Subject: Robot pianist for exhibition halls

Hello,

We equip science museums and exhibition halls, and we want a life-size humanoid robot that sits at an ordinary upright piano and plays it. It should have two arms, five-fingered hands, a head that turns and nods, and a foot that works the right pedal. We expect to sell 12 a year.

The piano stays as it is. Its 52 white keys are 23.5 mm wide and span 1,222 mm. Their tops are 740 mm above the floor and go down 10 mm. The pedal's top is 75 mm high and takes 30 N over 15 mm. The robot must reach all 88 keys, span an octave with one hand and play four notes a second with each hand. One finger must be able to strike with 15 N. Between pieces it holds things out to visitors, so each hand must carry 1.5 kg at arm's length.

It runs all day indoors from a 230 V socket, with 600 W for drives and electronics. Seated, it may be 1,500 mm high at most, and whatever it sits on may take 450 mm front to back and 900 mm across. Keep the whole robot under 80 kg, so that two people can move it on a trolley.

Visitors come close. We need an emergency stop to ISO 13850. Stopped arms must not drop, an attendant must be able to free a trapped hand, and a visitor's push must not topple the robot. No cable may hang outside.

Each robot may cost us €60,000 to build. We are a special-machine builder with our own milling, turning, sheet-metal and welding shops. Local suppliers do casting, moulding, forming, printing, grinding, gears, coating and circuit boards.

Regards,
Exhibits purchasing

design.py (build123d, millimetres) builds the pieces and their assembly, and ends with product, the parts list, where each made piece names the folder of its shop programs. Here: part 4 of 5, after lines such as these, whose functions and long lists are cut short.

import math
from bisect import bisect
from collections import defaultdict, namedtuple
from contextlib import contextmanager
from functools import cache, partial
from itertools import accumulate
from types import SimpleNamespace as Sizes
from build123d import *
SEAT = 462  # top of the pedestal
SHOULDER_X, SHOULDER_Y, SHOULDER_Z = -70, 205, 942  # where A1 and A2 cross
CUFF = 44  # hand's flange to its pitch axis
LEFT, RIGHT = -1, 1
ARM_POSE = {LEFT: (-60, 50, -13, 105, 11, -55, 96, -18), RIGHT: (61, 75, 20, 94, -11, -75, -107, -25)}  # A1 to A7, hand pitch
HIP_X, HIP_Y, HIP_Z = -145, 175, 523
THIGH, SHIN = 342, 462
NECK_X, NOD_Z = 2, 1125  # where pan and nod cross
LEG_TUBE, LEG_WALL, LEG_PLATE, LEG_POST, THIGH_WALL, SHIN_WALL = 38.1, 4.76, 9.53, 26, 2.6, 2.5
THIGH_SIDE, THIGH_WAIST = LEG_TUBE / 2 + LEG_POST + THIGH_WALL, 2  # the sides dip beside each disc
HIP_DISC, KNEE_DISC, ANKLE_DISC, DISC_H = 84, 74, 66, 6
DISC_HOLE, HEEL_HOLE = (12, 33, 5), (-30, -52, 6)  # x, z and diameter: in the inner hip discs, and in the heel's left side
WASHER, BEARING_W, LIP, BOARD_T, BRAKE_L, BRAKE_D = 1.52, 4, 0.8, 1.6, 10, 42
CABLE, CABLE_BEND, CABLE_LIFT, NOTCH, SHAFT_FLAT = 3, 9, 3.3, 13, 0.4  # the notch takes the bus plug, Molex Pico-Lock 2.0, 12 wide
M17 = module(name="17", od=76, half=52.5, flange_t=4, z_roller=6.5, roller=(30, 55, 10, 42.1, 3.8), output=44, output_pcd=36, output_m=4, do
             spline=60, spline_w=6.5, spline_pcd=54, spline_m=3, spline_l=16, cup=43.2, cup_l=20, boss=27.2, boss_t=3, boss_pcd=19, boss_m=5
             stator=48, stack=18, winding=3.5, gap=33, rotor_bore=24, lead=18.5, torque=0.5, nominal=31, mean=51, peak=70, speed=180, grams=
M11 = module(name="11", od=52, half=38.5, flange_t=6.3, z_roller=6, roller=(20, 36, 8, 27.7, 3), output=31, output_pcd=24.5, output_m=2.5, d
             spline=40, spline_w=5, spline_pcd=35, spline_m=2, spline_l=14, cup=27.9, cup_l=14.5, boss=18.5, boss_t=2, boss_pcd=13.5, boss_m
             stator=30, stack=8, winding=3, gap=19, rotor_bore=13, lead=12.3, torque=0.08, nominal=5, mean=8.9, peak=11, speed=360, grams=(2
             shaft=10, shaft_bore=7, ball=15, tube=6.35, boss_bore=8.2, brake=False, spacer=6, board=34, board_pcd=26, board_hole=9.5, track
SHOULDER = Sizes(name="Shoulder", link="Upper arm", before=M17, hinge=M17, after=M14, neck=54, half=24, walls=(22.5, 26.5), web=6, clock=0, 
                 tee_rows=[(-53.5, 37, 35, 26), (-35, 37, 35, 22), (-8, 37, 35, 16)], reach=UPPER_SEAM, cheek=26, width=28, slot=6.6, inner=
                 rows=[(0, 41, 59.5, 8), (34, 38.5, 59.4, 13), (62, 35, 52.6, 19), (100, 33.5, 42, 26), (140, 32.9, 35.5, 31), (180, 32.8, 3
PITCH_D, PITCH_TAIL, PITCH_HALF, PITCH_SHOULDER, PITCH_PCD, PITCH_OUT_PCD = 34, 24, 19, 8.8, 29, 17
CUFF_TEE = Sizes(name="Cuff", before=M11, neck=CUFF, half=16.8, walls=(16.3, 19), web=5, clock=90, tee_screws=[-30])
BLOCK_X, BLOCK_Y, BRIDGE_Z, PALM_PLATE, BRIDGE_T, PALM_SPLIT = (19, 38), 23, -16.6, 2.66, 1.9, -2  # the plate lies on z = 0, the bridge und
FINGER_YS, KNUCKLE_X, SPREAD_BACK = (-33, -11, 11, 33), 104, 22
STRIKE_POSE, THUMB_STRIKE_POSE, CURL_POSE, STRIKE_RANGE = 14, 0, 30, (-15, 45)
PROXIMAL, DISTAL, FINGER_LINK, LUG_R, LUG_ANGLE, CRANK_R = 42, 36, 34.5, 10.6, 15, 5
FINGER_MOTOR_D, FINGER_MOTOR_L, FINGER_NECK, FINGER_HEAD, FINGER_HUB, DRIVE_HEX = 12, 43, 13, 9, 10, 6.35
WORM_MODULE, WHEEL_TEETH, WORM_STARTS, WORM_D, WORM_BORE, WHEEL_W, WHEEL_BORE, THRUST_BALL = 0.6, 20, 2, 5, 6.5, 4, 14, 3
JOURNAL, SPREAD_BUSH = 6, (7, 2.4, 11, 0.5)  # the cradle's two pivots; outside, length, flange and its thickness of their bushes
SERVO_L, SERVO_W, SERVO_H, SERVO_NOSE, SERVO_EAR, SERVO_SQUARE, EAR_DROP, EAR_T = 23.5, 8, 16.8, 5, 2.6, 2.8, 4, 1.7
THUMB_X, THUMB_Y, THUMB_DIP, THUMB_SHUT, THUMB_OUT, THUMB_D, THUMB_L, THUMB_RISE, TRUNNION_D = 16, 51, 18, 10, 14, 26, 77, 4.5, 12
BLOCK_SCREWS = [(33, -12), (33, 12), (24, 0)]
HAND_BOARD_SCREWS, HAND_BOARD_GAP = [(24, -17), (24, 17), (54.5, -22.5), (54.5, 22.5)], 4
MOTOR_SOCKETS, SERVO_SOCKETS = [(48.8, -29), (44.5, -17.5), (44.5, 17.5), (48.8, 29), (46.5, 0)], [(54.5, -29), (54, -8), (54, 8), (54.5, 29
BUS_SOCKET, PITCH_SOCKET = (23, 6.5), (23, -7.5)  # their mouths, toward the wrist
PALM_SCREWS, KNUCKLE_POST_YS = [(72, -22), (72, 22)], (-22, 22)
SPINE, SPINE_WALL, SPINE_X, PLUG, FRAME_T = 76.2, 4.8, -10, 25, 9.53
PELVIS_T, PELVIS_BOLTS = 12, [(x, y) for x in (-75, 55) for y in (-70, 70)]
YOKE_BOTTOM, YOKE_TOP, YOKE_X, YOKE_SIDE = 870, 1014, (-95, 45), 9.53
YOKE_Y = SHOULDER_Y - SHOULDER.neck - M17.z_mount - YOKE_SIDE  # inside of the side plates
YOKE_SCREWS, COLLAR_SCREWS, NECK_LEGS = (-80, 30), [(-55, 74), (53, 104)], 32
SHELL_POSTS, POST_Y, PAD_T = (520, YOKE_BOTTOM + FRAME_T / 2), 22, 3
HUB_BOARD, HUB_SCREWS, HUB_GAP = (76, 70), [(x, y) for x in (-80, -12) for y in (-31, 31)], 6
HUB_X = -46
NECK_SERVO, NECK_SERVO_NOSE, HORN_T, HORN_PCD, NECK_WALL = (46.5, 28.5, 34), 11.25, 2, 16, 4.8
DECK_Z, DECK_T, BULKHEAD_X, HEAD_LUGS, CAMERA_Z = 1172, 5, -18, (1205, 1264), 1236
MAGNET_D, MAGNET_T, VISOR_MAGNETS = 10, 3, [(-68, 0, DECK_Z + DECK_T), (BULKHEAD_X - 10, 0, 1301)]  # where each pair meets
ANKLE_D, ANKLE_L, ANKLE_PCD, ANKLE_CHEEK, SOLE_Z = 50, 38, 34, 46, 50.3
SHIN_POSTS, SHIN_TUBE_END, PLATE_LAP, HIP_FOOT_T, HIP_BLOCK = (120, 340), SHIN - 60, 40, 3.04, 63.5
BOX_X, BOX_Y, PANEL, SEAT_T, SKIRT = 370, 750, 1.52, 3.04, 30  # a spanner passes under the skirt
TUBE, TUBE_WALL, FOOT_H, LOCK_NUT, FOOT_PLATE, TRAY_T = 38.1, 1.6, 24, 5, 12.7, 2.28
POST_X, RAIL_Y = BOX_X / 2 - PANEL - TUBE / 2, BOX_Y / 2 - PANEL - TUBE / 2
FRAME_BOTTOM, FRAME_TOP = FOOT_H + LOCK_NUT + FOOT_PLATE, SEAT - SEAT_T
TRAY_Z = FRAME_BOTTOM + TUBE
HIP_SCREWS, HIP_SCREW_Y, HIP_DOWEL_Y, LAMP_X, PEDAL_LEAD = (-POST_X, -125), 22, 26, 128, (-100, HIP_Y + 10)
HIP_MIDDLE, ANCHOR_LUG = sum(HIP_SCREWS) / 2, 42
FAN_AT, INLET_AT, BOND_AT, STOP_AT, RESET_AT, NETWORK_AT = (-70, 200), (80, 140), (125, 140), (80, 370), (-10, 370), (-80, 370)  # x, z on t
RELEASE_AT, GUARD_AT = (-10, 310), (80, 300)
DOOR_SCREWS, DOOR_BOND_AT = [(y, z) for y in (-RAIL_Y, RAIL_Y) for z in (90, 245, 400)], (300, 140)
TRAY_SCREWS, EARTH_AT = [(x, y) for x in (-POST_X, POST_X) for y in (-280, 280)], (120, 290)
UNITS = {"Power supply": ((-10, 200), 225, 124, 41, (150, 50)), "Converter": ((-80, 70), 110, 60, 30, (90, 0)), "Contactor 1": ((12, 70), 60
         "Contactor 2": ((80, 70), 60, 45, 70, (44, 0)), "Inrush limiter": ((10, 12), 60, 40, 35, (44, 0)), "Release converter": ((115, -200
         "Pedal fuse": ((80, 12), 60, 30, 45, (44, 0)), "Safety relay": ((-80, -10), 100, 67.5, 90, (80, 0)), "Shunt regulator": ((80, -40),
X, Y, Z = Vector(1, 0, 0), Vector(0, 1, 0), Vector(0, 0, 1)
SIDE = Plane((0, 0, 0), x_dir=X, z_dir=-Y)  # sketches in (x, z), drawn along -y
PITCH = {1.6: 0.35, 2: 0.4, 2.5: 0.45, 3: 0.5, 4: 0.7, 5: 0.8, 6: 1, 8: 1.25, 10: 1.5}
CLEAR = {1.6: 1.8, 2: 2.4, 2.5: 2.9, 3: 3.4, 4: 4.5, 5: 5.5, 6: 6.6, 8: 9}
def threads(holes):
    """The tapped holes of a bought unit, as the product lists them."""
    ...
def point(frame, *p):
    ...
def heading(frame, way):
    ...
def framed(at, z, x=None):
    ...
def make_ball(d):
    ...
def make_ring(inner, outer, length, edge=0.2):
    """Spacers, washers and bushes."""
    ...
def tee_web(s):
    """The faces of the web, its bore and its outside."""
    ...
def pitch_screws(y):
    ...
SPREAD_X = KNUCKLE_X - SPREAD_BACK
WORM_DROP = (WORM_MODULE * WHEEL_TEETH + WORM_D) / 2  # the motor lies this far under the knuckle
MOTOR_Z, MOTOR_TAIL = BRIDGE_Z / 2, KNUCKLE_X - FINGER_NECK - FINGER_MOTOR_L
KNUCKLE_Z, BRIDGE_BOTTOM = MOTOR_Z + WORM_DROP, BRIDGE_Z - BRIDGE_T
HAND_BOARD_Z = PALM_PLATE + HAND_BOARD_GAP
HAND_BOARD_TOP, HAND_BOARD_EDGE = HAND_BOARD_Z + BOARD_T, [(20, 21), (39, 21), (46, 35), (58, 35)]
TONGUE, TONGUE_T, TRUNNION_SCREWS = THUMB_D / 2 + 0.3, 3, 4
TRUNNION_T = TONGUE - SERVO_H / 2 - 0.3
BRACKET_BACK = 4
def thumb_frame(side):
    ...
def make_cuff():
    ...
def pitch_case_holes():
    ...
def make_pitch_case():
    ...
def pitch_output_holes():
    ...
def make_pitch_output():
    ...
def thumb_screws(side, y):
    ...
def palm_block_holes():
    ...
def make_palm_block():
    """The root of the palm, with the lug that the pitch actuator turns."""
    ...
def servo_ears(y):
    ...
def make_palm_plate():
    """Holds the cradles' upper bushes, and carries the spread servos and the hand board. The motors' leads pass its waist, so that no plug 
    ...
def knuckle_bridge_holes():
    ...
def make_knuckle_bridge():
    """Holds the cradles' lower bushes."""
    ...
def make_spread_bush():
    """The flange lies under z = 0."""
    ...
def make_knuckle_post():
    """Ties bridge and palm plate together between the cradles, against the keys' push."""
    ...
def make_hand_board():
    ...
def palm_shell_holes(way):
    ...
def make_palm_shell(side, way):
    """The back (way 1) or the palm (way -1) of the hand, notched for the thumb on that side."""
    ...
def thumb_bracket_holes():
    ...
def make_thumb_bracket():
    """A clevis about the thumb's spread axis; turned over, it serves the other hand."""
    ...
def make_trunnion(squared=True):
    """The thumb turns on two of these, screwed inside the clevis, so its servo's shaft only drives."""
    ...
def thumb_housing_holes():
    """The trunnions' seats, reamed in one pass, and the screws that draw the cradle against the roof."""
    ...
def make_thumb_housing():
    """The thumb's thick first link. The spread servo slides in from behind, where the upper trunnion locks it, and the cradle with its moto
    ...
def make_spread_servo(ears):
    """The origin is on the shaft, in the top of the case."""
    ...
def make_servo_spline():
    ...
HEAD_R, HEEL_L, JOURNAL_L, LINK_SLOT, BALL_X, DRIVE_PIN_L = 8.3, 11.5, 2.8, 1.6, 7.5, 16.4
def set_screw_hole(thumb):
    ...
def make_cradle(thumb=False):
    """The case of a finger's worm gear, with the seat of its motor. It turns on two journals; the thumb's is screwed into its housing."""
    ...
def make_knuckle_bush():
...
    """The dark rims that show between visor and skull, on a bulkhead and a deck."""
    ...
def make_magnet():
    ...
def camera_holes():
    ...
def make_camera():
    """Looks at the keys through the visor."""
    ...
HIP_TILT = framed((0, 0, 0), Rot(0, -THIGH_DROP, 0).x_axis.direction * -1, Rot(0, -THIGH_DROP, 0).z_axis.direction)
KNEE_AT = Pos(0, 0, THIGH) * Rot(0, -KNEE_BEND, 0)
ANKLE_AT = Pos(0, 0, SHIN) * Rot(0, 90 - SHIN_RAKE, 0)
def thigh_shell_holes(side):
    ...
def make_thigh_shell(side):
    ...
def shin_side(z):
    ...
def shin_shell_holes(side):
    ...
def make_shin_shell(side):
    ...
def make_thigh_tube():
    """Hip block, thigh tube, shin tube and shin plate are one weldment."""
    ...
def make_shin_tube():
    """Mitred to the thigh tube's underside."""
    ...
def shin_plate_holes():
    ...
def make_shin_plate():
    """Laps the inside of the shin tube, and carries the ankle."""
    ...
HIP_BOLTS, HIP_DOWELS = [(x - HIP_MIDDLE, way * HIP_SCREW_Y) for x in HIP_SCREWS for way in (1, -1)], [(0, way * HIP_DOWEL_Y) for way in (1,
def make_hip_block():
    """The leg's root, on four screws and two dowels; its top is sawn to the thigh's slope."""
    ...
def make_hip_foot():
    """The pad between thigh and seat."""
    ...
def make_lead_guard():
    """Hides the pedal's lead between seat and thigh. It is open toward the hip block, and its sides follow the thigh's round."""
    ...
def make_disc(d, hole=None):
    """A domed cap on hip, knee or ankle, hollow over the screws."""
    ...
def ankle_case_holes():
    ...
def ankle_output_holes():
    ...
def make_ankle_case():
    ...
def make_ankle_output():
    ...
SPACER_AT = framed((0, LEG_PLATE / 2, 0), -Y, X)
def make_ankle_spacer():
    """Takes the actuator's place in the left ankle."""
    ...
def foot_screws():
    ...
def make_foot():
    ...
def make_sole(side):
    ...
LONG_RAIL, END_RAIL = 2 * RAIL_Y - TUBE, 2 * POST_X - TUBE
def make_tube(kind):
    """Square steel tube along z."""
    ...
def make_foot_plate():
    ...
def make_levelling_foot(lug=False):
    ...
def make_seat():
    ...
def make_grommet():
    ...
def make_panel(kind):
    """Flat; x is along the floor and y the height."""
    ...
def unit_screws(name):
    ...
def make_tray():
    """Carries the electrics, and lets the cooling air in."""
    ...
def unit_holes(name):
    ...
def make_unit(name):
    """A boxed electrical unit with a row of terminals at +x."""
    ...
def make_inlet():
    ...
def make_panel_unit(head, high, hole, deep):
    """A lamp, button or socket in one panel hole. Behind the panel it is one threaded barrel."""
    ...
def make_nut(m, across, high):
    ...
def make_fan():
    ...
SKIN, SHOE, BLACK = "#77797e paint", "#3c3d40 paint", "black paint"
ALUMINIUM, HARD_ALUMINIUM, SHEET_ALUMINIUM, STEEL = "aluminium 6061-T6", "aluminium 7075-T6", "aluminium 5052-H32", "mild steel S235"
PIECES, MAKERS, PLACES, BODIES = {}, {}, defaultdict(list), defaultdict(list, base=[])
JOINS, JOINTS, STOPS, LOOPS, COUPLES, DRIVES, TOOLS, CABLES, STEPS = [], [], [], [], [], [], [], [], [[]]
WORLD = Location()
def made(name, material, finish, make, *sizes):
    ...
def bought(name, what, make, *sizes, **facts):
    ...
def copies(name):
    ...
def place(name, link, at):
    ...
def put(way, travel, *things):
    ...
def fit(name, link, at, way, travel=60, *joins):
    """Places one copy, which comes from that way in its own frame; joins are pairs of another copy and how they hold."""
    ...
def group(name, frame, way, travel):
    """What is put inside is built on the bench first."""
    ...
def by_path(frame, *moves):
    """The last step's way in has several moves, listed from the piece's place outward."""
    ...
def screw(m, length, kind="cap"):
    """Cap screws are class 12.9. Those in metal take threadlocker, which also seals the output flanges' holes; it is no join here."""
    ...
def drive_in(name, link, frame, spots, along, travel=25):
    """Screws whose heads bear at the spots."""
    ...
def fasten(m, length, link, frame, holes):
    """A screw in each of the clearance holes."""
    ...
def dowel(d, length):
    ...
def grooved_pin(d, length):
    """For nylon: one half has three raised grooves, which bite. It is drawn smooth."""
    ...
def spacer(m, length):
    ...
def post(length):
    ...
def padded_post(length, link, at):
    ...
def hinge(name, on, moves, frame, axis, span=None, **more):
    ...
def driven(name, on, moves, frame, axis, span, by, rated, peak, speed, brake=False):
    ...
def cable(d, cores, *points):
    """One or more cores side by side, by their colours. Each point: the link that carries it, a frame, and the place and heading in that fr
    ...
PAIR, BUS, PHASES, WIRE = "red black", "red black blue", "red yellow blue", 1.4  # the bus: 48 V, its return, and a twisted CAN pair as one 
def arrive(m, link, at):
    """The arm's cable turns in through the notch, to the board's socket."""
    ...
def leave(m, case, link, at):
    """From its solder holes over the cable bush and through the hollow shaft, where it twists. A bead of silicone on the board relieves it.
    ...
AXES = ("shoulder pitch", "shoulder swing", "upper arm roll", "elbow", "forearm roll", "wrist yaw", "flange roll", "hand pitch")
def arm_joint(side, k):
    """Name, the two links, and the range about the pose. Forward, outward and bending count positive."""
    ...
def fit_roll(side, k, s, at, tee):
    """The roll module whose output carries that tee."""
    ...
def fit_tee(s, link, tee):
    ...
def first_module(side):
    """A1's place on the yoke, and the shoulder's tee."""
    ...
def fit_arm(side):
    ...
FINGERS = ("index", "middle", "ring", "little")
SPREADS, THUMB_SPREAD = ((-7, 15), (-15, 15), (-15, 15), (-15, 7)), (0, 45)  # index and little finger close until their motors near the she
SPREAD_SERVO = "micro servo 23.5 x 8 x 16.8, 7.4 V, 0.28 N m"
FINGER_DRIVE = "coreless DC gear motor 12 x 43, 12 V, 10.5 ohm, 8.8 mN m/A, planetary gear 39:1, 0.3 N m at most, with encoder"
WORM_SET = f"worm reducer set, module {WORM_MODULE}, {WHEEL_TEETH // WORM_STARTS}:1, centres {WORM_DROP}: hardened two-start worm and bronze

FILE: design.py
def fit_finger(name, base, at, strike, way):
    """From the cradle to the tip, held by pins and one set screw: a worn motor is drawn out backward. Returns the cradle."""
    first, second, tie, worm, thumb = f"{name} proximal", f"{name} distal", f"{name} link", f"{name} worm", name.endswith("thumb")
    lug, crank, angle = linkage(strike)
    proximal, axis, steel = at * Rot(0, strike, 0), at * framed((-FINGER_NECK, 0, -WORM_DROP), X, Z), dict(material="steel", finish="steel")
    distal = proximal * Pos(PROXIMAL, 0, 0) * Rot(0, CURL_POSE + linkage(STRIKE_POSE)[2] - angle, 0)
    pin = lambda frame, x, z, length: frame * framed((x, -length / 2, z), Y)
    with group(name, at, way, 70):
        cradle = fit(made("Thumb cradle" if thumb else "Cradle", HARD_ALUMINIUM, "blackened steel", make_cradle, thumb), base, at, Z)
        wheel = fit(bought("Worm wheel", WORM_SET, make_worm_wheel, material="phosphor bronze", finish="bronze", grams=5), first, proximal * SIDE.location, Z, 15)
        for side in (1, -1):
            fit(made("Knuckle bush", "phosphor bronze", "bronze", make_knuckle_bush), base, at * framed((0, side * FINGER_HEAD / 2, 0), -Y * side), -Z, 10, (cradle, "press"))
        fit(bought("Thrust ball", f"BALL {THRUST_BALL}", make_ball, THRUST_BALL), base, at * Pos(BALL_X, 0, -WORM_DROP), -X, 45)
        with group(f"{name} motor", axis, -Z, 40):
            by = put(heading(axis, Z), 30, place(bought("Finger motor", FINGER_DRIVE, make_finger_motor, grams=26, **steel), base, axis),
                     place(bought("Finger motor shaft", FINGER_DRIVE, make_finger_motor_shaft, grams=0.7, **steel), worm, axis))
            thread = fit(bought("Worm", WORM_SET, make_worm, grams=3, **steel), worm, axis, Z, 15)
        grip = set_screw_hole(thumb)
        drive_in(screw(2.5, 2.5, "set"), base, at, [grip.at + grip.along * (grip.depth - 0.2 - 2.5)], grip.along, 12)
        fit(made("Finger link", "stainless steel 304", "steel", make_finger_link), tie, proximal * framed((lug.X, LINK_T / 2, lug.Y), -Y, ((crank - lug).X, 0, (crank - lug).Y)), X, 15)
        fit(dowel(2, 8), base, pin(proximal, lug.X, lug.Y, 8), Z, 12, (cradle, "press"))
        tip = fit(made("Distal link", "PA12", SKIN, make_distal), second, distal, X, 20)
        fit(grooved_pin(2, 8), second, pin(proximal, crank.X, crank.Y, 8), Z, 12, (tip, "press"))
        channel = fit(made("Proximal link", "PA12", SKIN, make_proximal), first, proximal, Z, 30)
        fit(made("Drive pin", "stainless steel 303", "steel", make_drive_pin), first, proximal * SIDE.location * Rot(0, 0, 30), Z, 20, (channel, "press"))
        fit(grooved_pin(3, 14), first, pin(proximal, PROXIMAL, 0, 14), Z, 20, (channel, "press"))
        fit(bought("Fingertip", f"rubber end cap 9 x {TIP_L}, grey", make_fingertip, material="rubber", finish="#55565a rubber"), second, distal, X, 15, (tip, "press"))
    driven(f"{name} strike", base, first, at, Y, [end - strike for end in STRIKE_RANGE], by, 0.4, 1.7, 200)
    STOPS.append({"joint": f"{name} strike", "at": STRIKE_RANGE[0] - strike, "between": [channel, cradle]})
    hinge(worm, base, worm, axis, Z)
    COUPLES.append({"follows": worm, "drive": f"{name} strike", "ratio": WHEEL_TEETH / WORM_STARTS, "between": [thread, wheel], "unit": True})
    hinge(f"{name} curl", first, second, distal, Y)
    hinge(tie, base, tie, proximal * Pos(lug.X, 0, lug.Y), Y)
    LOOPS.append({"between": [tie, second], "at": list(point(proximal, crank.X, 0, crank.Y)), "axis": list(heading(at, Y))})
    return cradle


def over_board(palm, hand, rise, socket, high):
    """A lead that comes up past the board's edge, and down into a socket of that height."""
    rise, socket = Vector(*rise), Vector(*socket)
    return [(palm, hand, rise + Z * HAND_BOARD_TOP, Z), (palm, hand, (rise + socket) / 2 + Z * (HAND_BOARD_TOP + 8.3), socket - rise), (palm, hand, socket + Z * (HAND_BOARD_TOP + high), -Z)]

def fit_hand(side, roll, tee, wrist):
    joint, cuff, palm, span = arm_joint(side, 7)
    word, dark = palm.split()[0], dict(material="aluminium", finish="black plastic")
    hand = tee * Rot(0, ARM_POSE[side][7] - 90, 0)
    actuator = f"servo actuator {PITCH_D} x {2 * PITCH_HALF}, 48 V, planetary gear, CAN, 4.8 N m"
    bush = bought("Spread bush", "flanged plain bush {} x {} x {}, flange {}, plastic".format(JOURNAL, *SPREAD_BUSH), make_spread_bush, material="acetal (POM)", finish="dark grey plastic")
    fit_tee(CUFF_TEE, cuff, tee)
    by = put(heading(tee, -Y), 45, place(bought("Pitch actuator", actuator, make_pitch_case, grams=82, threads=threads(pitch_case_holes()), **dark), cuff, tee),
             place(bought("Pitch actuator output", actuator, make_pitch_output, grams=18, threads=threads(pitch_output_holes()), **dark), palm, hand))
    driven(joint, cuff, palm, tee, Y, span, by, 2.4, 4.8, 360)
    drive_in(screw(2, 8), cuff, tee, pitch_screws(tee_web(CUFF_TEE)[1]), -Y, 15)
    fit(made("Cuff", "PA12", SKIN, make_cuff), cuff, tee, Z, 70)
    for way in (1, -1):
        drive_in(screw(2, 5), cuff, tee, [(way * (CUFF_TEE.walls[1] + 2.5), 0, CUFF_TEE.tee_screws[0])], -X * way)

    def fit_bushed(name, make, z, way):
        with group(f"{word} {name.lower()}", hand, way, 20):
            plate = fit(made(name, ALUMINIUM, "aluminium", make), palm, hand, Z)
            for y in FINGER_YS:
                fit(bush, palm, hand * framed((SPREAD_X, y, z), way), -Z, 8, (plate, "press"))

    with group(f"{word} hand", hand, -Y, 60):
        fit(made("Palm block", HARD_ALUMINIUM, "aluminium", make_palm_block), palm, hand, Z)
        fit_bushed("Palm plate", make_palm_plate, 0, Z)
        drive_in(screw(2.5, 6), palm, hand, [(x, y, PALM_PLATE) for x, y in BLOCK_SCREWS], -Z, 15)
        for y in KNUCKLE_POST_YS:
            fit(made("Knuckle post", ALUMINIUM, "aluminium", make_knuckle_post), palm, hand * Pos(SPREAD_X, y, BRIDGE_Z), -Z, 20)
            drive_in(screw(2, 6), palm, hand, [(SPREAD_X, y, PALM_PLATE)], -Z, 15)
        for finger, y in zip(FINGERS, FINGER_YS[::-side]):
            fit_finger(f"{word} {finger}", f"{word} {finger} cradle", hand * Pos(KNUCKLE_X, y, KNUCKLE_Z), STRIKE_POSE, -Z)
        fit_bushed("Knuckle bridge", make_knuckle_bridge, BRIDGE_Z, -Z)
        for m, length in ((2.5, 6), (2, 5)):
            fasten(m, length, palm, hand, [h for h in knuckle_bridge_holes() if h.sink and h.d == CLEAR[m]])
        for finger, y, spread in zip(FINGERS, FINGER_YS[::-side], SPREADS):
            name, seat, k = f"{word} {finger}", hand * framed((SPREAD_X, y, PALM_PLATE), -Z, X), FINGER_YS.index(y)
            put(heading(hand, Z), 20, *(place(spacer(2, EAR_DROP), palm, hand * Pos(p + Z * PALM_PLATE)) for p in servo_ears(y)))
            by = put(heading(hand, Z), 25, place(bought("Spread servo", SPREAD_SERVO, make_spread_servo, True, grams=8, **dark), palm, seat),
                     place(bought("Spread servo shaft", SPREAD_SERVO, make_servo_spline, material="steel", finish="steel", grams=1), f"{name} cradle", seat))
            drive_in(screw(2, 8), palm, hand, [p + Z * (PALM_PLATE + EAR_DROP + EAR_T) for p in servo_ears(y)], -Z, 25)
            driven(f"{name} spread", palm, f"{name} cradle", seat, -Z * side, spread, by, 0.1, 0.28, 400)  # toward a neighbour it goes 6 degrees, and further as that one makes way
            out = math.copysign(1, y)
            rise, across = ((43.2, out * 33.8), []) if abs(y) > 20 else ((41, out * 29.8), [(palm, hand, (42, out * 20, MOTOR_Z), Y * out)])
            cable(1, BUS, (f"{name} cradle", hand, (MOTOR_TAIL, y, MOTOR_Z), -X), *across, (palm, hand, (*rise, -2), Z), *over_board(palm, hand, rise, MOTOR_SOCKETS[k], 4.3))
            cable(0.8, BUS, (palm, hand, (SPREAD_X + SERVO_NOSE - SERVO_L, y, HAND_BOARD_TOP + 7), -X), (palm, hand, (*SERVO_SOCKETS[k], HAND_BOARD_TOP + 1.6), (-1, 0, -1)))
        put(heading(hand, Z), 20, *(place(spacer(2, HAND_BOARD_GAP), palm, hand * Pos(x, y, PALM_PLATE)) for x, y in HAND_BOARD_SCREWS))
        fit(made("Hand board", "FR4", "green plastic", make_hand_board), palm, hand * Pos(0, 0, HAND_BOARD_Z), Z, 20)
        drive_in(screw(2, 8), palm, hand, [(x, y, HAND_BOARD_TOP) for x, y in HAND_BOARD_SCREWS], -Z, 15)
    by_path(hand, -Y * 2.2, X * 60)  # off the pilot, then ahead
    fasten(2.5, 8, palm, hand, [h for h in palm_block_holes() if h.sink])
    fit_thumb(side, f"{word} thumb", palm, hand)
    for way, title, length in ((1, "back", 20), (-1, "palm", 5)):  # every socket lies open under the back shell
        fit(made(f"{word.title()} {title} shell", "PA12", SKIN, make_palm_shell, side, way), palm, hand, Z * way, 60)
        fasten(2, length, palm, hand, palm_shell_holes(way))
    TOOLS.append({"on": f"Palm block-{len(PLACES['Palm block'])}", "at": list(point(hand, 60, 0, 0)), "payload_kg": 1.5})
    beside, level = PITCH_HALF + 2.6, HAND_BOARD_TOP + 1.6  # the cable crosses the pitch axis here
    cable(WIRE, BUS, *leave(M11, wrist, cuff, roll), (cuff, tee, (0, 0, -CUFF), Z), (cuff, tee, (0, 11.3, -29), (0, 1, 0.8)), (cuff, tee, (0, beside, -14), Z), (cuff, tee, (0, beside, 0), Z),
          (palm, hand, (14, beside - 2.5, 9), (0.6, -0.7, 0.4)), (palm, hand, (*BUS_SOCKET, level), (1, -0.3, 0)))
    cable(1, BUS, (cuff, tee, (0, 16.8, PITCH_TAIL / 2), Z), (palm, hand, (18.5, 11, 4), (0, -1, 0.2)), (palm, hand, (18, -1, 8), (0, -1, 0.3)), (palm, hand, (*PITCH_SOCKET, level), X))


def fit_thumb(side, name, palm, hand):
    clevis, dark, link = hand * thumb_frame(side), dict(material="aluminium", finish="black plastic"), f"{name} housing"
    at, servo = clevis * Rot(0, 0, side * THUMB_OUT), SPREAD_SERVO + ", without ears"
    fit(made("Thumb bracket", ALUMINIUM, "aluminium", make_thumb_bracket), palm, clevis * Rot(90 - 90 * side, 0, 0), Y, 20)
    drive_in(screw(2.5, 8), palm, hand, thumb_screws(side, BLOCK_Y + BRACKET_BACK), -Y * side, 45)
    with group(link, clevis, Y * side, 40):
        fit(made("Thumb housing", "PA12", SKIN, make_thumb_housing), link, at, Z)
        by = put(heading(at, -X), 35, place(bought("Thumb servo", servo, make_spread_servo, False, grams=8, **dark), link, at * Pos(0, 0, SERVO_H / 2) * Rot(0, 0, 180)),
                 place(bought("Thumb servo shaft", servo, make_servo_spline, material="steel", finish="steel", grams=1), palm, clevis * Pos(0, 0, SERVO_H / 2)))
        for way in (1, -1):
            fit(made("Trunnion", "stainless steel 303", "steel", make_trunnion), palm, clevis * framed((0, 0, way * (TONGUE - TRUNNION_T)), Z * way, X), Z, 12)
        fit_finger(name, link, at * Pos(THUMB_L, 0, THUMB_RISE), THUMB_STRIKE_POSE, X)
        fasten(2.5, 6, link, at, thumb_housing_holes()[1:])
    fasten(2, 6, palm, clevis, thumb_bracket_holes()[2:])
    driven(f"{name} spread", palm, link, at, Z * side, [THUMB_SHUT + end - THUMB_OUT for end in THUMB_SPREAD], by, 0.1, 0.28, 400)
    tail = THUMB_L - FINGER_NECK - FINGER_MOTOR_L
    for start, z, rise, socket, high in ((SERVO_L - SERVO_NOSE, 0.5, (44.6, side * 36.2), SERVO_SOCKETS[4], 1.6), (tail, -3.5, (39.6, side * 26.9), MOTOR_SOCKETS[4], 4.3)):  # from the servo, and from the strike motor
        cable(0.8, BUS, (link, at, (start, -side, z), (0.3 * (tail - 1 - start), -side, 0)), (link, at, (tail - 1, -side * THUMB_D / 2, z), -Y * side), *over_board(palm, hand, rise, socket, high))


# ---------------------------------------------------------------- frame, torso, neck and head
NECK_DRIVE = "smart servo 46.5 x 28.5 x 34, 24 V, 210:1, CAN, 3.3 N m"
PAN_AT, NOD_AT = Pos(NECK_X, 0, YOKE_TOP + NECK_SERVO[2] / 2), framed((NECK_X, 0, NOD_Z), -Y, -Z)
HUB_TOP = YOKE_BOTTOM + FRAME_T + HUB_GAP + BOARD_T


def fit_neck_servo(joint, on, case, link, at, way, span):
    idler, dark = joint == "neck nod", dict(material="aluminium", finish="black plastic")
    by = put(way, 50, place(bought("Neck servo", NECK_DRIVE, make_neck_servo, grams=76, threads=threads(neck_servo_holes()), **dark), case, at),
             place(bought("Nod horns" if idler else "Pan horn", NECK_DRIVE, make_neck_horn, idler, grams=6, threads=threads(neck_horn_holes(idler)), **dark), link, at))
    driven(joint, on, link, at, Z, span, by, 0.8, 3.3, 180)


def fit_frame():
    grommet = bought("Trunk grommet", f"split rubber grommet for a {TRUNK_HOLE} mm hole, gripping three cables", make_trunk_grommet, material="rubber", finish="black rubber")
    pelvis = fit(made("Pelvis plate", ALUMINIUM, "aluminium", make_pelvis_plate), "base", WORLD, Z)
    fit(grommet, "base", Pos(TRUNK_X, 0, SPINE_BOTTOM + PLUG - TRUNK_GRIP), Z, 15, (pelvis, "press"))
    drive_in(screw(8, 16), "base", WORLD, [(x, y, FRAME_TOP - TUBE_WALL) for x, y in PELVIS_BOLTS], Z, 70)
    fit(made("Spine", "aluminium 6063-T6", "aluminium", make_spine), "base", WORLD, Z)
    yoke = fit(made("Yoke base", ALUMINIUM, "aluminium", make_yoke_base), "base", WORLD, Z)
    fit(grommet, "base", Pos(TRUNK_X, 0, YOKE_BOTTOM + FRAME_T - TRUNK_GRIP), Z, 15, (yoke, "press"))
    fasten(6, 12, "base", WORLD, [h for h in spine_holes() if not h.tap])
    put(Z, 20, *(place(spacer(3, HUB_GAP), "base", Pos(x, y, YOKE_BOTTOM + FRAME_T)) for x, y in HUB_SCREWS))
    fit(made("Hub board", "FR4", "green plastic", make_hub_board), "base", Pos(HUB_X, 0, HUB_TOP - BOARD_T), Z, 20)
    drive_in(screw(3, 12), "base", WORLD, [(x, y, HUB_TOP) for x, y in HUB_SCREWS], -Z)
    sides = lambda z: [drive_in(screw(5, 20), "base", WORLD, [(x, side * (YOKE_Y + YOKE_SIDE), z) for x in YOKE_SCREWS], -Y * side) for side in (1, -1)]
    for side in (1, -1):
        fit(made("Yoke side", ALUMINIUM, BLACK, make_yoke_side), "base", framed((0, side * YOKE_Y, SHOULDER_Z), Y * side, X) * Pos(0, -SHOULDER_Z, 0), Z, 20)
    sides(YOKE_BOTTOM + FRAME_T / 2)
    with group("neck", WORLD, Z, 30):
        fit(made("Yoke top", ALUMINIUM, "aluminium", make_yoke_top), "base", WORLD, Z)
        fit_neck_servo("neck pan", "base", "base", "neck", PAN_AT, Z, (-60, 60))
        drive_in(screw(2.5, 14), "base", WORLD, [(NECK_X + x, y, YOKE_TOP - FRAME_T) for x, y in servo_screws()], Z)
        bracket = Pos(NECK_X, 0, PAN_Z)
        fit(made("Neck bracket", ALUMINIUM, "aluminium", make_neck_bracket), "neck", bracket, Z, 20)
        fasten(2, 6, "neck", bracket, neck_bracket_holes()[:4])
        fit_neck_servo("neck nod", "neck", "neck", "head", NOD_AT, -X, (-40, 10))
        fasten(2.5, 8, "neck", bracket, neck_bracket_holes()[4:])
        fit(made("Head yoke", SHEET_ALUMINIUM, "aluminium", make_head_yoke), "head", Pos(NECK_X, 0, NOD_Z), Z, 40)
        fasten(2, 5, "head", Pos(NECK_X, 0, NOD_Z), [h for h in head_yoke_holes() if not h.tap])
    sides(YOKE_TOP - FRAME_T / 2)
    for side in (LEFT, RIGHT):
        at, tee = first_module(side)
        fit_roll(side, 0, SHOULDER, at, tee)
        socket = abs(point(at, 0, 0, M17.z_top + CABLE / 2 + 0.15).Y)
        cable(WIRE, BUS, ("base", WORLD, (SHOULDER_X, side * 30, HUB_TOP + 2), Y * side), ("base", WORLD, (SHOULDER_X, side * (socket - CABLE_BEND), HUB_TOP + 2), Y * side),
              ("base", WORLD, (SHOULDER_X, side * socket, HUB_TOP + 2 + CABLE_BEND), Z), *arrive(M17, "base", at))


def fit_shell(way, title):
    for foot, length, _ in torso_posts(way):
        padded_post(length, "base", framed(foot, X * way))
    with group(title.lower(), WORLD, X * way, 200):
        shell = fit(made(title, "ABS", SKIN, make_torso_shell, way), "base", TORSO_AT, Z)
        if way > 0:
            fit(made("Vent", "PA12", BLACK, make_vent), "base", TORSO_AT, -Z, 160, (shell, "glue"))
    if way < 0:
        by_path(WORLD, -X * 150, Z * 750)  # down between the arms
    fasten(4, 12, "base", TORSO_AT, torso_holes(way))


def fit_collar():
    for side, word in ((LEFT, "Left"), (RIGHT, "Right")):
        fit(made(f"{word} collar", "PA12", SKIN, make_collar, side), "base", WORLD, Z, 170)
        drive_in(screw(3, 12), "base", WORLD, [(x, side * y, YOKE_TOP + 4) for x, y in COLLAR_SCREWS], -Z, 60)
    fit(made("Neck", "PA12", SKIN, make_neck), "base", WORLD, Z, 170)
    drive_in(screw(3, 12), "base", WORLD, [(NECK_X, side * NECK_LEGS, YOKE_TOP + 4) for side in (1, -1)], -Z, 140)


def fit_head():
    frame = fit(made("Face frame", "PA12", BLACK, make_face_frame), "head", WORLD, Z, 90)
    drive_in(screw(3, 8), "head", WORLD, [(x, y, DECK_Z + DECK_T) for x, y in DECK_SCREWS], -Z)
    fit(bought("Camera", "USB camera module 38 x 38, 5 V 1 W, with lens", make_camera, material="ABS", finish="black plastic", grams=45, threads=threads(camera_holes())), "head", Pos(BULKHEAD_X, 0, CAMERA_Z), -X, 80)
    drive_in(screw(2, 8), "head", WORLD, [(BULKHEAD_X + 4, y, CAMERA_Z) for y in (-14, 14)], -X)
    for side, word in ((LEFT, "Left"), (RIGHT, "Right")):
        fit(made(f"{word} skull", "PA12", SKIN, make_skull, side), "head", WORLD, Y * side, 90)
        drive_in(screw(2.9, 13, "tapping"), "head", WORLD, [(BULKHEAD_X, side * 23, z) for z in HEAD_LUGS], X)
    magnet = bought("Magnet", f"MAGNET {MAGNET_D}x{MAGNET_T}", make_magnet)
    catches = [fit(magnet, "head", Pos(at) * Pos(0, 0, -MAGNET_T), Z, 10, (frame, "glue")) for at in VISOR_MAGNETS]
    with group("visor", WORLD, Vector(-1, 0, 1).normalized(), 200):
        visor = fit(made("Visor", "resin", SKIN, make_visor), "head", WORLD, Z)
        for at, catch in zip(VISOR_MAGNETS, catches):
            fit(magnet, "head", Pos(at), -Z, 10, (visor, "glue"), (catch, "magnet"))
    up, front = BULKHEAD_X - 12, NECK_X - NECK_SERVO_NOSE
    cable(4, "black", ("base", WORLD, (-60, 0, HUB_TOP + 6), Z), ("base", WORLD, (-45, 0, YOKE_TOP), Z), ("base", WORLD, (up, 0, NOD_Z - 25), Z), ("head", WORLD, (up, 0, DECK_Z), Z), ("head", WORLD, (up, 0, CAMERA_Z - 19), Z))
    cable(1.2, BUS, ("base", WORLD, (-60, 14, HUB_TOP + 6), Z), ("base", WORLD, (-30, 6, YOKE_TOP), Z), ("base", WORLD, (front, 6, YOKE_TOP + 14), X))
    cable(1.2, BUS, ("base", WORLD, (front, -6, YOKE_TOP + 26), -X), ("base", WORLD, (-26, -6, PAN_Z + 20), Z), ("neck", WORLD, (NECK_X - NECK_SERVO[1] / 2, -6, NOD_Z - 25), X))


# ---------------------------------------------------------------- leg
def fit_leg(side):
    word, hip = "left" if side == LEFT else "right", Pos(HIP_X, side * HIP_Y, HIP_Z) * HIP_TILT
    knee, toe = hip * KNEE_AT, "base" if side == LEFT else "right foot"
    ankle, foot = knee * Pos(0, 0, SHIN), knee * ANKLE_AT
    root, tubing = Pos(HIP_MIDDLE, side * HIP_Y, SEAT + HIP_FOOT_T), "aluminium 6063-T6"

    def disc(name, d, link, at, y, shell, hole=None):
        """On double-sided tape that peels."""
        fit(made(f"{name} disc", "PA12", SKIN, make_disc, d, hole), link, at * framed((0, y, 0), Y * math.copysign(1, y), (hole[0], 0, hole[1]) if hole else X), Z, 15, (shell, "glue"))

    fit(made("Hip pad", STEEL, BLACK, make_hip_foot), "base", root * Pos(0, 0, -HIP_FOOT_T), -X, 90)
    if side == RIGHT:
        fit(made("Lead guard", "PA12", BLACK, make_lead_guard), "base", WORLD, Z, 40, ("Seat-1", "glue"))
    with group(f"{word} leg", WORLD, -X, 120):
        thigh = fit(made("Thigh tube", tubing, "aluminium", make_thigh_tube), "base", hip, Y)
        stump = fit(made("Hip block", ALUMINIUM, "aluminium", make_hip_block), "base", root, -Z, 20, (thigh, "weld"))
        shin = fit(made("Shin tube", tubing, "aluminium", make_shin_tube), "base", knee, Z, 20, (thigh, "weld"))
        fit(made("Shin plate", ALUMINIUM, "aluminium", make_shin_plate), "base", knee, Z, PLATE_LAP + 10, (shin, "weld"))
        for x, y in HIP_DOWELS:
            fit(dowel(6, 16), "base", root * Pos(x, y, -6), -Z, 15, (stump, "press"))
        if side == LEFT:
            fit(made("Ankle spacer", ALUMINIUM, "aluminium", make_ankle_spacer), "base", ankle * SPACER_AT, Z, 20)
        else:
            actuator, dark = f"servo actuator {ANKLE_D} x {ANKLE_L}, 48 V, planetary gear, CAN, 20 N m", dict(material="aluminium", finish="black plastic")
            by = put(-Y, 20, place(bought("Ankle actuator", actuator, make_ankle_case, grams=260, threads=threads(ankle_case_holes()), **dark), "base", ankle),
                     place(bought("Ankle actuator output", actuator, make_ankle_output, grams=50, threads=threads(ankle_output_holes()), **dark), toe, foot))
            driven("right ankle", "base", toe, foot, Y, (0, 22), by, 7, 20, 120)  # raised, the forefoot clears a pedal 75 high
        fasten(4, 16, "base", knee, shin_plate_holes())
        for way, title in ((1, "Right"), (-1, "Left")):
            for h in shin_shell_holes(way):
                padded_post(math.ceil(shin_side(h.at.Z) - SHIN_WALL - LEG_TUBE / 2 - PAD_T + 0.2), "base", knee * framed((h.at.X, way * LEG_TUBE / 2, h.at.Z), Y * way))
            fit(made(f"{title} half of shin", "ABS", SKIN, make_shin_shell, way), "base", knee, Y * way, 60)
            fasten(4, 10, "base", knee, shin_shell_holes(way))
        for way, title in ((1, "Right"), (-1, "Left")):
            for h in thigh_shell_holes(way):
                fit(post(LEG_POST), "base", hip * framed((0, way * LEG_TUBE / 2, h.at.Z), Y * way), Z, 25)
            shell = fit(made(f"{title} half of thigh", "ABS", SKIN, make_thigh_shell, way), "base", hip, Y * way, 60)
            fasten(4, 10, "base", hip, thigh_shell_holes(way))
            disc("Hip" if way == side else "Inner hip", HIP_DISC, "base", hip, way * THIGH_SIDE, shell, None if way == side else DISC_HOLE)
            disc("Knee", KNEE_DISC, "base", knee, way * THIGH_SIDE, shell)
        shoe = fit(made("Foot", "PA12", SHOE, make_foot), toe, foot, -X, 80)
        fasten(4, 12, toe, foot, foot_screws())
        for way in (1, -1):
            disc("Ankle", ANKLE_DISC, toe, foot, way * ANKLE_CHEEK, shoe)
        fit(made(f"{word.title()} sole", "rubber", "black rubber", make_sole, side), toe, foot * framed((-SOLE_Z, 0, 0), -X, Z), Z, 5, (shoe, "glue"))
    by_path(WORLD, Z * 7, -X * 120)  # off the dowels, then ahead
    drive_in(screw(6, 20), "base", root, [(x, y, -HIP_FOOT_T - SEAT_T - TUBE_WALL) for x, y in HIP_BOLTS], Z, 70)
    if side == RIGHT:  # tied along the tubes
        beside, behind = LEG_TUBE / 2 + 5, -LEG_TUBE / 2 - 3
        cable(WIRE, BUS, terminal("Pedal fuse", 0), ("base", WORLD, (*PEDAL_LEAD, FRAME_TOP - 60), Z), ("base", WORLD, (*PEDAL_LEAD, SEAT), Z), ("base", hip, (-34, 14, -37), (1, 0.4, 0)), ("base", hip, (-12, beside, -20), Z),
              ("base", hip, (-12, beside, THIGH - 90), Z), ("base", hip, (-28, 12, THIGH - 30), (-0.7, -0.4, 1)), ("base", knee, (behind - 2, 6, 62), Z), ("base", knee, (behind, 4, 120), Z), ("base", knee, (behind, 0, SHIN_TUBE_END), Z),
              ("base", ankle, (-15, -4, -20), (0.6, 0, 0.8)))


# ---------------------------------------------------------------- pedestal
UNIT_KINDS = {"Power supply": ("enclosed power supply 48 V 600 W, 12.5 A, 225 x 124 x 41", 980), "Converter": ("DC-DC converter 48 V to 24 V, 100 W", 280),
              "Contactor": ("DC contactor 48 V 25 A, 24 V coil, with mirror contact", 330), "Inrush limiter": ("DC inrush limiter 48 V 20 A: 15 ohm, bridged after 0.3 s", 90),
              "Release converter": ("DC-DC converter 24 V to 48 V, 50 W, with blocking diode", 110), "Pedal fuse": ("fuse terminal block 5 x 20, T 3.15 A, with through terminals for CAN", 60),
              "Safety relay": ("two-channel safety relay 24 V, monitored reset, one instant and three delayed 6 A contacts, 0.5 s", 300),
              "Shunt regulator": ("shunt regulator 56 V with braking resistor 50 W", 210), "Computer": ("fanless computer 24 V 35 W, two CAN FD ports, digital inputs", 1400)}
TRAY_TOP = TRAY_Z + TRAY_T


def terminal(name, k, way=Z):
    """The top of a unit's terminal, counted from the middle."""
    (x, y), length, _, height, _ = UNITS[name]
    return "base", WORLD, (x + length / 2 - 7, y + 9.5 * k, TRAY_TOP + height - 8), way


def fit_panel_unit(name, what, finish, sizes, at, sheet, grams):
    head, high, hole, deep = sizes
    thread = {"d": hole, "pitch": 1.5 if hole > 20 else 1, "from": [0, 0, 0]}
    fit(bought(name, what, make_panel_unit, *sizes, material="PA6", finish=finish, grams=grams, threads=[{**thread, "male": True, "to": [0, 0, -deep]}]), "base", at, Z, deep + 5)
    fit(bought(f"Panel nut M{hole}", f"panel nut M{hole} x {thread['pitch']}", make_nut, hole, hole + 4, 3, material="brass", finish="brass", threads=[{**thread, "male": False, "to": [0, 0, 3]}]), "base", at * Pos(0, 0, -sheet - 3), -Z, deep)


def fit_earth_stud(at, sheet):
    """Through a bare spot of the sheet. The washer's teeth, and the ring lugs with their second nut on the free end, are left off."""
    drive_in(screw(4, 12), "base", at, [(0, 0, 0)], Z)
    fit(bought("Earth washer", "toothed lock washer DIN 6798 A 4.3", make_ring, 4.3, 8, 0.5, 0.1, material="steel", finish="zinc steel"), "base", at * Pos(0, 0, sheet), Z, 15)
    fit(bought("Earth nut", "ISO4032 M4", make_nut, 4, 7, 3.2), "base", at * Pos(0, 0, sheet + 0.5), Z, 15)


def fit_pedestal():
    tube = lambda kind, at, way, *others: fit(made(f"{kind.title()} tube", STEEL, BLACK, make_tube, kind), "base", at, way, 60, *((other, "weld") for other in others))
    low, high, posts, tops, ends = FRAME_BOTTOM + TUBE / 2, FRAME_TOP - TUBE / 2, {}, [], []
    for a in (-1, 1):
        for b in (-1, 1):
            corner = Pos(a * POST_X, b * RAIL_Y, FRAME_BOTTOM) * Rot(0, 0, 90 - 90 * a)
            posts[a, b] = tube("post", corner, Z)
            fit(made("Foot plate", STEEL, BLACK, make_foot_plate), "base", corner * Pos(0, 0, -FOOT_PLATE), -Z, 10, (posts[a, b], "weld"))
    for b in (-1, 1):
        ends += [tube("end", framed((-END_RAIL / 2, b * RAIL_Y, z), X, Z), -Y * b, posts[-1, b], posts[1, b]) for z in (low, high)][1:]
    for a in (-1, 1):
        tube("floor", framed((a * POST_X, -LONG_RAIL / 2, low), Y, Z), Y * a, posts[a, -1], posts[a, 1])
    for x in (*HIP_SCREWS, *sorted({x for x, _ in PELVIS_BOLTS}), POST_X):
        tops.append(tube("seat", framed((x, -LONG_RAIL / 2, high), Y, Z), X, *(ends if abs(x) < POST_X else [posts[x / POST_X, b] for b in (-1, 1)])))
    seat = fit(made("Seat", STEEL, BLACK, make_seat), "base", Pos(0, 0, FRAME_TOP), Z, 10, *((other, "weld") for other in (*tops, *ends)))
    # three sides are plug-welded on and ground flush before the frame is coated, so they share its earth
    panel = lambda kind, at, way, *corners: fit(made(f"{kind.title()} panel", "steel DC01", BLACK, make_panel, kind), "base", at, way, 20, *((posts[k], "weld") for k in corners))
    service = panel("service", SIDE.offset(-BOX_Y / 2).location, -Z, (-1, 1), (1, 1))
    panel("end", SIDE.offset(BOX_Y / 2 - PANEL).location, Z, (-1, -1), (1, -1))
    panel("front", Plane.YZ.offset(-BOX_X / 2).location, -Z, (-1, -1), (-1, 1))
    fit(bought("Grommet", "rubber grommet for an 8 mm hole", make_grommet, material="rubber", finish="black rubber"), "base", Pos(*PEDAL_LEAD, SEAT), Z, 10, (seat, "press"))
    stud = {"male": True, "d": 10, "pitch": PITCH[10], "from": [0, 0, 0], "to": [0, 0, 40]}
    foot = bought("Levelling foot", "levelling foot M10 x 40, base 40, 300 kg", make_levelling_foot, material="steel", finish="black plastic", grams=49, threads=[stud])
    # where visitors can reach the robot, its front feet take M8 floor anchors: standing free, it tips backward at about 115 N on the head
    anchored = bought("Bolt-down foot", "levelling foot M10 x 40, swivel base 40 with a lug for an M8 anchor, 300 kg", make_levelling_foot, True, material="steel", finish="black plastic", grams=70, threads=[stud])
    for a, b in posts:
        at = Pos(a * POST_X, b * RAIL_Y, FOOT_H)
        with group(f"foot {a} {b}", at, -Z, 50):
            fit(foot if a > 0 else anchored, "base", at, Z)
            fit(bought("Lock nut", "ISO4035 M10", make_nut, 10, 16, LOCK_NUT), "base", at, Z, 45)
    fit_panel_unit("Lamp", "red LED pilot light for a 16 mm hole, 24 V 0.5 W, low bezel", "#7a1512 plastic", (19, 5, 16, 30), Pos(LAMP_X, 0, SEAT), SEAT_T, 10)
    return service

def fit_electrics(service):
    outside = lambda x, z, side=RIGHT: framed((x, side * BOX_Y / 2, z), Y * side, X)
    left_release = (*RELEASE_AT, LEFT)  # each arm's button is at its own end
    fit_earth_stud(outside(*BOND_AT) * Rot(180, 0, 0), PANEL)
    inlet = "IEC appliance inlet with switch and fuse, C14, 10 A, snap-in, 1.5 mm, fuse T 5 A"
    fit(bought("Mains inlet", inlet, make_inlet, material="PA6", finish="black plastic", grams=28), "base", outside(*INLET_AT), Z, 30, (service, "snap"))
    fit_panel_unit("Stop button", "emergency stop button 22 mm, 40 mm head, twist release, 2 NC", "red plastic", (40, 39, 22, 47), outside(*STOP_AT), PANEL, 60)
    fit_panel_unit("Reset button", "blue reset button for a 22 mm hole, springs back, 1 NO", "blue plastic", (29.5, 11, 22, 52), outside(*RESET_AT), PANEL, 35)
    for at in (RELEASE_AT, left_release):
        fit_panel_unit("Release button", "yellow push button for a 22 mm hole, springs back, 2 NO", "yellow plastic", (29.5, 11, 22, 52), outside(*at), PANEL, 35)
    fit_panel_unit("Guard socket", "circular panel socket M12, 8 poles, for a 16 mm hole, with a bridging plug", "black plastic", (19, 14, 16, 22), outside(*GUARD_AT), PANEL, 25)
    fit_panel_unit("Network socket", "RJ45 panel feed-through socket for a 22 mm hole", "black plastic", (29.5, 6, 22, 40), outside(*NETWORK_AT), PANEL, 25)
    fit(bought("Fan", "axial fan 80 x 80 x 25, 24 V 2 W, 64 m3/h", make_fan, material="PBT-GF30", finish="black plastic", grams=74), "base", outside(*FAN_AT) * Pos(0, 0, -PANEL - 25), -Z)
    by_path(WORLD, -Y * 60, X * 400)
    drive_in(screw(4.8, 13, "tapping"), "base", outside(*FAN_AT), [p.position for p in GridLocations(71.5, 71.5, 2, 2)], -Z)
    with group("tray", WORLD, X, 400):
        fit(made("Tray", "galvanised steel DX51D", "zinc steel", make_tray), "base", Pos(0, 0, TRAY_Z), Z)
        for name, (spot, *_) in UNITS.items():
            at, (what, grams) = Pos(*spot, TRAY_TOP), UNIT_KINDS[kind := name.rstrip(" 12")]
            fit(bought(kind, what, make_unit, name, material="aluminium", finish="aluminium", grams=grams, threads=threads(unit_holes(name))), "base", at, Z, 20)
            drive_in(screw(4, 6), "base", at, [(x, y, -TRAY_T) for x, y in unit_screws(name)], Z, 12)
        fit_earth_stud(Pos(*EARTH_AT, TRAY_Z), TRAY_T)
    by_path(WORLD, Z * 10, X * 400)
    drive_in(screw(4.2, 9.5, "tapping"), "base", WORLD, [(x, y, TRAY_TOP) for x, y in TRAY_SCREWS], -Z)
    door = framed((BOX_X / 2, *DOOR_BOND_AT), -X)
    with group("door", WORLD, X, 40):
        fit(made("Door panel", "steel DC01", BLACK, make_panel, "door"), "base", Plane.YZ.offset(BOX_X / 2 - PANEL).location, Z)
        fit_earth_stud(door, PANEL)
    drive_in(screw(4.2, 9.5, "tapping"), "base", WORLD, [(BOX_X / 2, y, z) for y, z in DOOR_SCREWS], -X)
    behind, earth = lambda at, depth, way: ("base", outside(*at), (0, 0, -depth), way), "#b5c21e"
    cable(2.6, f"brown blue {earth}", behind(INLET_AT, 24, -Z), ("base", WORLD, (88, 290, TRAY_TOP + 80), -Y), terminal("Power supply", 4, -Z))
    # the earth goes to the welded box first, and from there to tray and door
    cable(2.6, earth, behind((INLET_AT[0] + 8, INLET_AT[1] - 15), 24, -Z), behind((INLET_AT[0] + 22, INLET_AT[1] - 10), 38, X), behind((BOND_AT[0] - 3.4, BOND_AT[1]), 9, Z))
    cable(2.6, earth, behind(BOND_AT, 12, -Z), ("base", WORLD, (EARTH_AT[0], EARTH_AT[1] + 3.5, TRAY_TOP + 2.4), -Y))
    cable(2.6, earth, ("base", door, (0, 0, 12), Z), ("base", WORLD, (*EARTH_AT, TRAY_Z + 12), -Z))
    power = [(3, PAIR, ("Power supply", -4), ("Contactor 1", 1.5)), (3, PAIR, ("Contactor 1", 0.5), ("Contactor 2", 1.5)), (3, PAIR, ("Contactor 2", 0.5), ("Inrush limiter", 1.5)),
             (3, PAIR, ("Inrush limiter", -0.5), ("Shunt regulator", 1)), (2.2, PAIR, ("Inrush limiter", 0.5), ("Pedal fuse", 1)), (1.8, PAIR, ("Release converter", 1), ("Shunt regulator", -1)),
             (2.2, PAIR, ("Power supply", -2), ("Converter", 2)), (1.8, PAIR, ("Converter", -2), ("Safety relay", 0.5)), (2.2, PAIR, ("Converter", 0), ("Computer", 4))]
    coils = [(1.8, PAIR, ("Safety relay", k), (f"Contactor {n}", -0.5)) for n, k in ((1, -0.5), (2, -1))]
    mirrors = [(1.6, "yellow", ("Contactor 1", -1.7), ("Contactor 2", -1.3)), (1.6, "yellow", ("Contactor 2", -1.7), ("Safety relay", 1))]
    signals = [(1.6, PAIR, ("Safety relay", -2.5), ("Computer", -1)), (WIRE, "blue", ("Computer", 0), ("Pedal fuse", -1))]
    for d, cores, start, end in power + coils + mirrors + signals:
        a, b = terminal(*start), terminal(*end, -Z)
        middle = (Vector(a[2]) + Vector(b[2])) / 2
        cable(d, cores, a, ("base", WORLD, (middle.X, middle.Y, TRAY_TOP + 125), (Vector(b[2]) - Vector(a[2])).project_to_plane(Plane.XY)), b)
    cable(1.6, "red red", behind(STOP_AT, 47, -Z), terminal("Safety relay", 2.5, -Z))
    cable(1.6, "yellow yellow", behind((STOP_AT[0], STOP_AT[1] - 6), 47, -Z), behind((GUARD_AT[0], GUARD_AT[1] + 30), 70, Y), behind((GUARD_AT[0], GUARD_AT[1] + 4), 22, Z))
    cable(1.6, "yellow yellow", behind((GUARD_AT[0], GUARD_AT[1] - 3), 22, -Z), terminal("Safety relay", 2, -Z))
    for at, x, d, cores, end in ((RESET_AT, -4, 1.6, "red", ("Safety relay", 1.5)), (RESET_AT, 4, 1.6, "yellow", ("Contactor 1", -1.3)),
                                 (RELEASE_AT, -6, 1.8, PAIR, ("Converter", -2.5)), (RELEASE_AT, 0, 1.8, PAIR, ("Release converter", -1)), (RELEASE_AT, 6, 1.6, PAIR, ("Computer", -2)),
                                 (left_release, -6, 1.8, PAIR, ("Converter", -1.5)), (left_release, 0, 1.8, PAIR, ("Release converter", 0)), (left_release, 6, 1.6, PAIR, ("Computer", -3))):
        cable(d, cores, behind((at[0] + x, *at[1:]), 52, -Z), terminal(*end, -Z))
    cable(5, "grey", behind(NETWORK_AT, 40, -Z), ("base", WORLD, (-60, -60, 330), -Y), terminal("Computer", -4, -Z))
    cable(1.4, PAIR, behind(FAN_AT, PANEL + 25, -Z), terminal("Converter", 1, -Z))
    cable(1.4, PAIR, ("base", WORLD, (LAMP_X, 0, SEAT - 30), -Z), terminal("Converter", -1, -Z))
    for (d, cores, y), start in zip(TRUNK, (terminal("Inrush limiter", -1.5), terminal("Safety relay", -1.5), terminal("Computer", 2))):  # two CAN pairs and the USB lead share one sheath
        cable(d, PAIR if cores > 1 else "grey", start, *(("base", WORLD, (TRUNK_X, y, z), Z) for z in (FRAME_TOP - 60, SEAT + 60, YOKE_BOTTOM - 40, HUB_TOP + 10)),
              ("base", WORLD, (TRUNK_X - 20, 2 * y, HUB_TOP + 30), -X), ("base", WORLD, (TRUNK_X - 40, 3 * y, HUB_TOP + 7), -Z))


def lay_out():
    service = fit_pedestal()
    fit_frame()
    fit_shell(1, "Back shell")
    fit_arm(LEFT)
    fit_arm(RIGHT)
    fit_shell(-1, "Chest shell")
    fit_collar()
    fit_head()
    fit_leg(LEFT)
    fit_leg(RIGHT)
    fit_electrics(service)


# The white keys begin at x = -700, lie 740 high and go down 10. In the three playing poses each struck tip ends at 730 on a key's middle, and each raised one stands 12 or more over the keys.
DIGITS, HOME = ("thumb", *FINGERS), ((0,) * len(AXES),) * 2
OVER_CHORD = (3, 0, -1, 2, -2, -11, 1, 8), (0, 8, 1, 12, 5, -5, -2, 10)
CHORD = (0.8, -0.8, -0.8, 0.7, -1.7, -9.5, 0.7, 6.1), (-2.1, 7.6, 0.7, 9.9, 5, -3.4, -0.8, 8.2)
OVER_BASS = (2, 24, -3, -15, -6, 29, -4, 6), (1, -7, 0, 3, 2, -11, -2, 9)
BASS = (0.7, 23.3, -1.9, -16.8, -5.8, 29.9, -4.4, 4.1), (-0.9, -7.3, -0.9, 1.9, 2.1, -9.9, -1.3, 7.2)
OVER_TREBLE = (3, -17, 0, 0, 1, -23, 4, 9), (-2, 43, 3, 5, 14, 34, 3, 12)
TREBLE = (1.2, -17, 0.4, -1.6, 1.4, -21.8, 3.3, 6.8), (-4, 42.2, 2.4, 3, 13.1, 35.1, 3.9, 9.3)
# A hand's shape: for each digit its spread, and its strike angle when raised and when its key is down.
OCTAVE = [(13.5, -14, -0.8), *((spread, -8, 6) for spread in (10, -6.5, -8, -9))]
SIXTH = [(-2, -14, -3.2), *((spread, -8, 6) for spread in (1.5, 0.5, -0.5, -1.5))]
AT_REST, PEDAL_UP, PEDAL_DOWN = [(0, 0, 0)] * len(DIGITS), 22, 15


def bar(seconds, arms, shape, left="", right="", pan=0, nod=0, pedal=PEDAL_UP):
    """left, right: the fingers that strike, numbered as in a score."""
    move = {"neck pan": pan, "neck nod": nod, "right ankle": pedal}
    for word, angles, keys in zip(("left", "right"), arms, (left, right)):
        move |= {f"{word} {axis}": angle for axis, angle in zip(AXES, angles)}
        for number, (digit, (spread, up, down)) in enumerate(zip(DIGITS, shape), 1):
            move |= {f"{word} {digit} strike": down if str(number) in keys else up, f"{word} {digit} spread": spread}
    return {"move": move, "seconds": seconds}


SHOW = [bar(0.5, OVER_CHORD, OCTAVE), bar(0.4, CHORD, OCTAVE, "135", "135", nod=7, pedal=PEDAL_DOWN), bar(0.2, OVER_CHORD, OCTAVE, nod=7, pedal=PEDAL_DOWN),
        bar(0.7, OVER_BASS, OCTAVE, pan=30), bar(0.35, BASS, OCTAVE, "15", "124", 30, 4, PEDAL_DOWN), bar(0.3, BASS, OCTAVE, "3", "35", 26, 4, PEDAL_DOWN), bar(0.2, OVER_BASS, OCTAVE, pan=22, pedal=PEDAL_DOWN),
        bar(1, OVER_TREBLE, SIXTH, pan=-35), *(bar(0.25, TREBLE, SIXTH, left, right, -35, 3, PEDAL_DOWN) for left, right in zip("53135", "12345")), bar(0.2, OVER_TREBLE, SIXTH, pan=-32, pedal=PEDAL_DOWN),
        bar(0.8, OVER_CHORD, SIXTH, nod=-10), bar(0.4, HOME, AT_REST)]


if __name__ == "__main__":
    lay_out()
    assembly = Compound(children=[
        *copies("Post tube"),  # Post tube
        *copies("Foot plate"),  # Foot plate
        *copies("End tube"),  # End tube
        *copies("Floor tube"),  # Floor tube
        *copies("Seat tube"),  # Seat tube
        *copies("Seat"),  # Seat
        *copies("Service panel"),  # Service panel
        *copies("End panel"),  # End panel
        *copies("Front panel"),  # Front panel
        *copies("Grommet"),  # Grommet
        *copies("Levelling foot"),  # Levelling foot
        *copies("Bolt-down foot"),  # Bolt-down foot
        *copies("Lock nut"),  # Lock nut
        *copies("Lamp"),  # Lamp
        *copies("Panel nut M16"),  # Panel nut M16
        *copies("Trunk grommet"),  # Trunk grommet
        *copies("Pelvis plate"),  # Pelvis plate
        *copies("Screw M8x16"),  # Screw M8x16
        *copies("Spine"),  # Spine
        *copies("Yoke base"),  # Yoke base
        *copies("Screw M6x12"),  # Screw M6x12
        *copies("Spacer 3x6"),  # Spacer 3x6
        *copies("Hub board"),  # Hub board
        *copies("Screw M3x12"),  # Screw M3x12
        *copies("Yoke side"),  # Yoke side
        *copies("Screw M5x20"),  # Screw M5x20
        *copies("Yoke top"),  # Yoke top
        *copies("Neck servo"),  # Neck servo
        *copies("Pan horn"),  # Pan horn
        *copies("Screw M2.5x14"),  # Screw M2.5x14
        *copies("Neck bracket"),  # Neck bracket
        *copies("Countersunk screw M2x6"),  # Countersunk screw M2x6
        *copies("Nod horns"),  # Nod horns
        *copies("Screw M2.5x8"),  # Screw M2.5x8
        *copies("Head yoke"),  # Head yoke
        *copies("Screw M2x5"),  # Screw M2x5
        *copies("Motor case 17"),  # Motor case 17
        *copies("Stator 17"),  # Stator 17
        *copies("Wave spring 18"),  # Wave spring 18
        *copies("Rotor shaft 17"),  # Rotor shaft 17
        *copies("Rotor 17"),  # Rotor 17
        *copies("Bearing 6701 inner ring"),  # Bearing 6701 inner ring
        *copies("Bearing 6701 outer ring"),  # Bearing 6701 outer ring
        *copies("Bearing plate 17"),  # Bearing plate 17
        *copies("Circular spline 17"),  # Circular spline 17
        *copies("Screw M3x16"),  # Screw M3x16
        *copies("Wave generator 17"),  # Wave generator 17
        *copies("Gear case 17"),  # Gear case 17
        *copies("Roller bearing 17 outer ring"),  # Roller bearing 17 outer ring
        *copies("Roller bearing 17 inner ring"),  # Roller bearing 17 inner ring
        *copies("Output flange 17"),  # Output flange 17
        *copies("Clamp washer 17"),  # Clamp washer 17
        *copies("Flexspline 17"),  # Flexspline 17
        *copies("Screw M5x12"),  # Screw M5x12
        *copies("Cable tube 17"),  # Cable tube 17
        *copies("V-ring 8"),  # V-ring 8
        *copies("Dowel 3x8"),  # Dowel 3x8
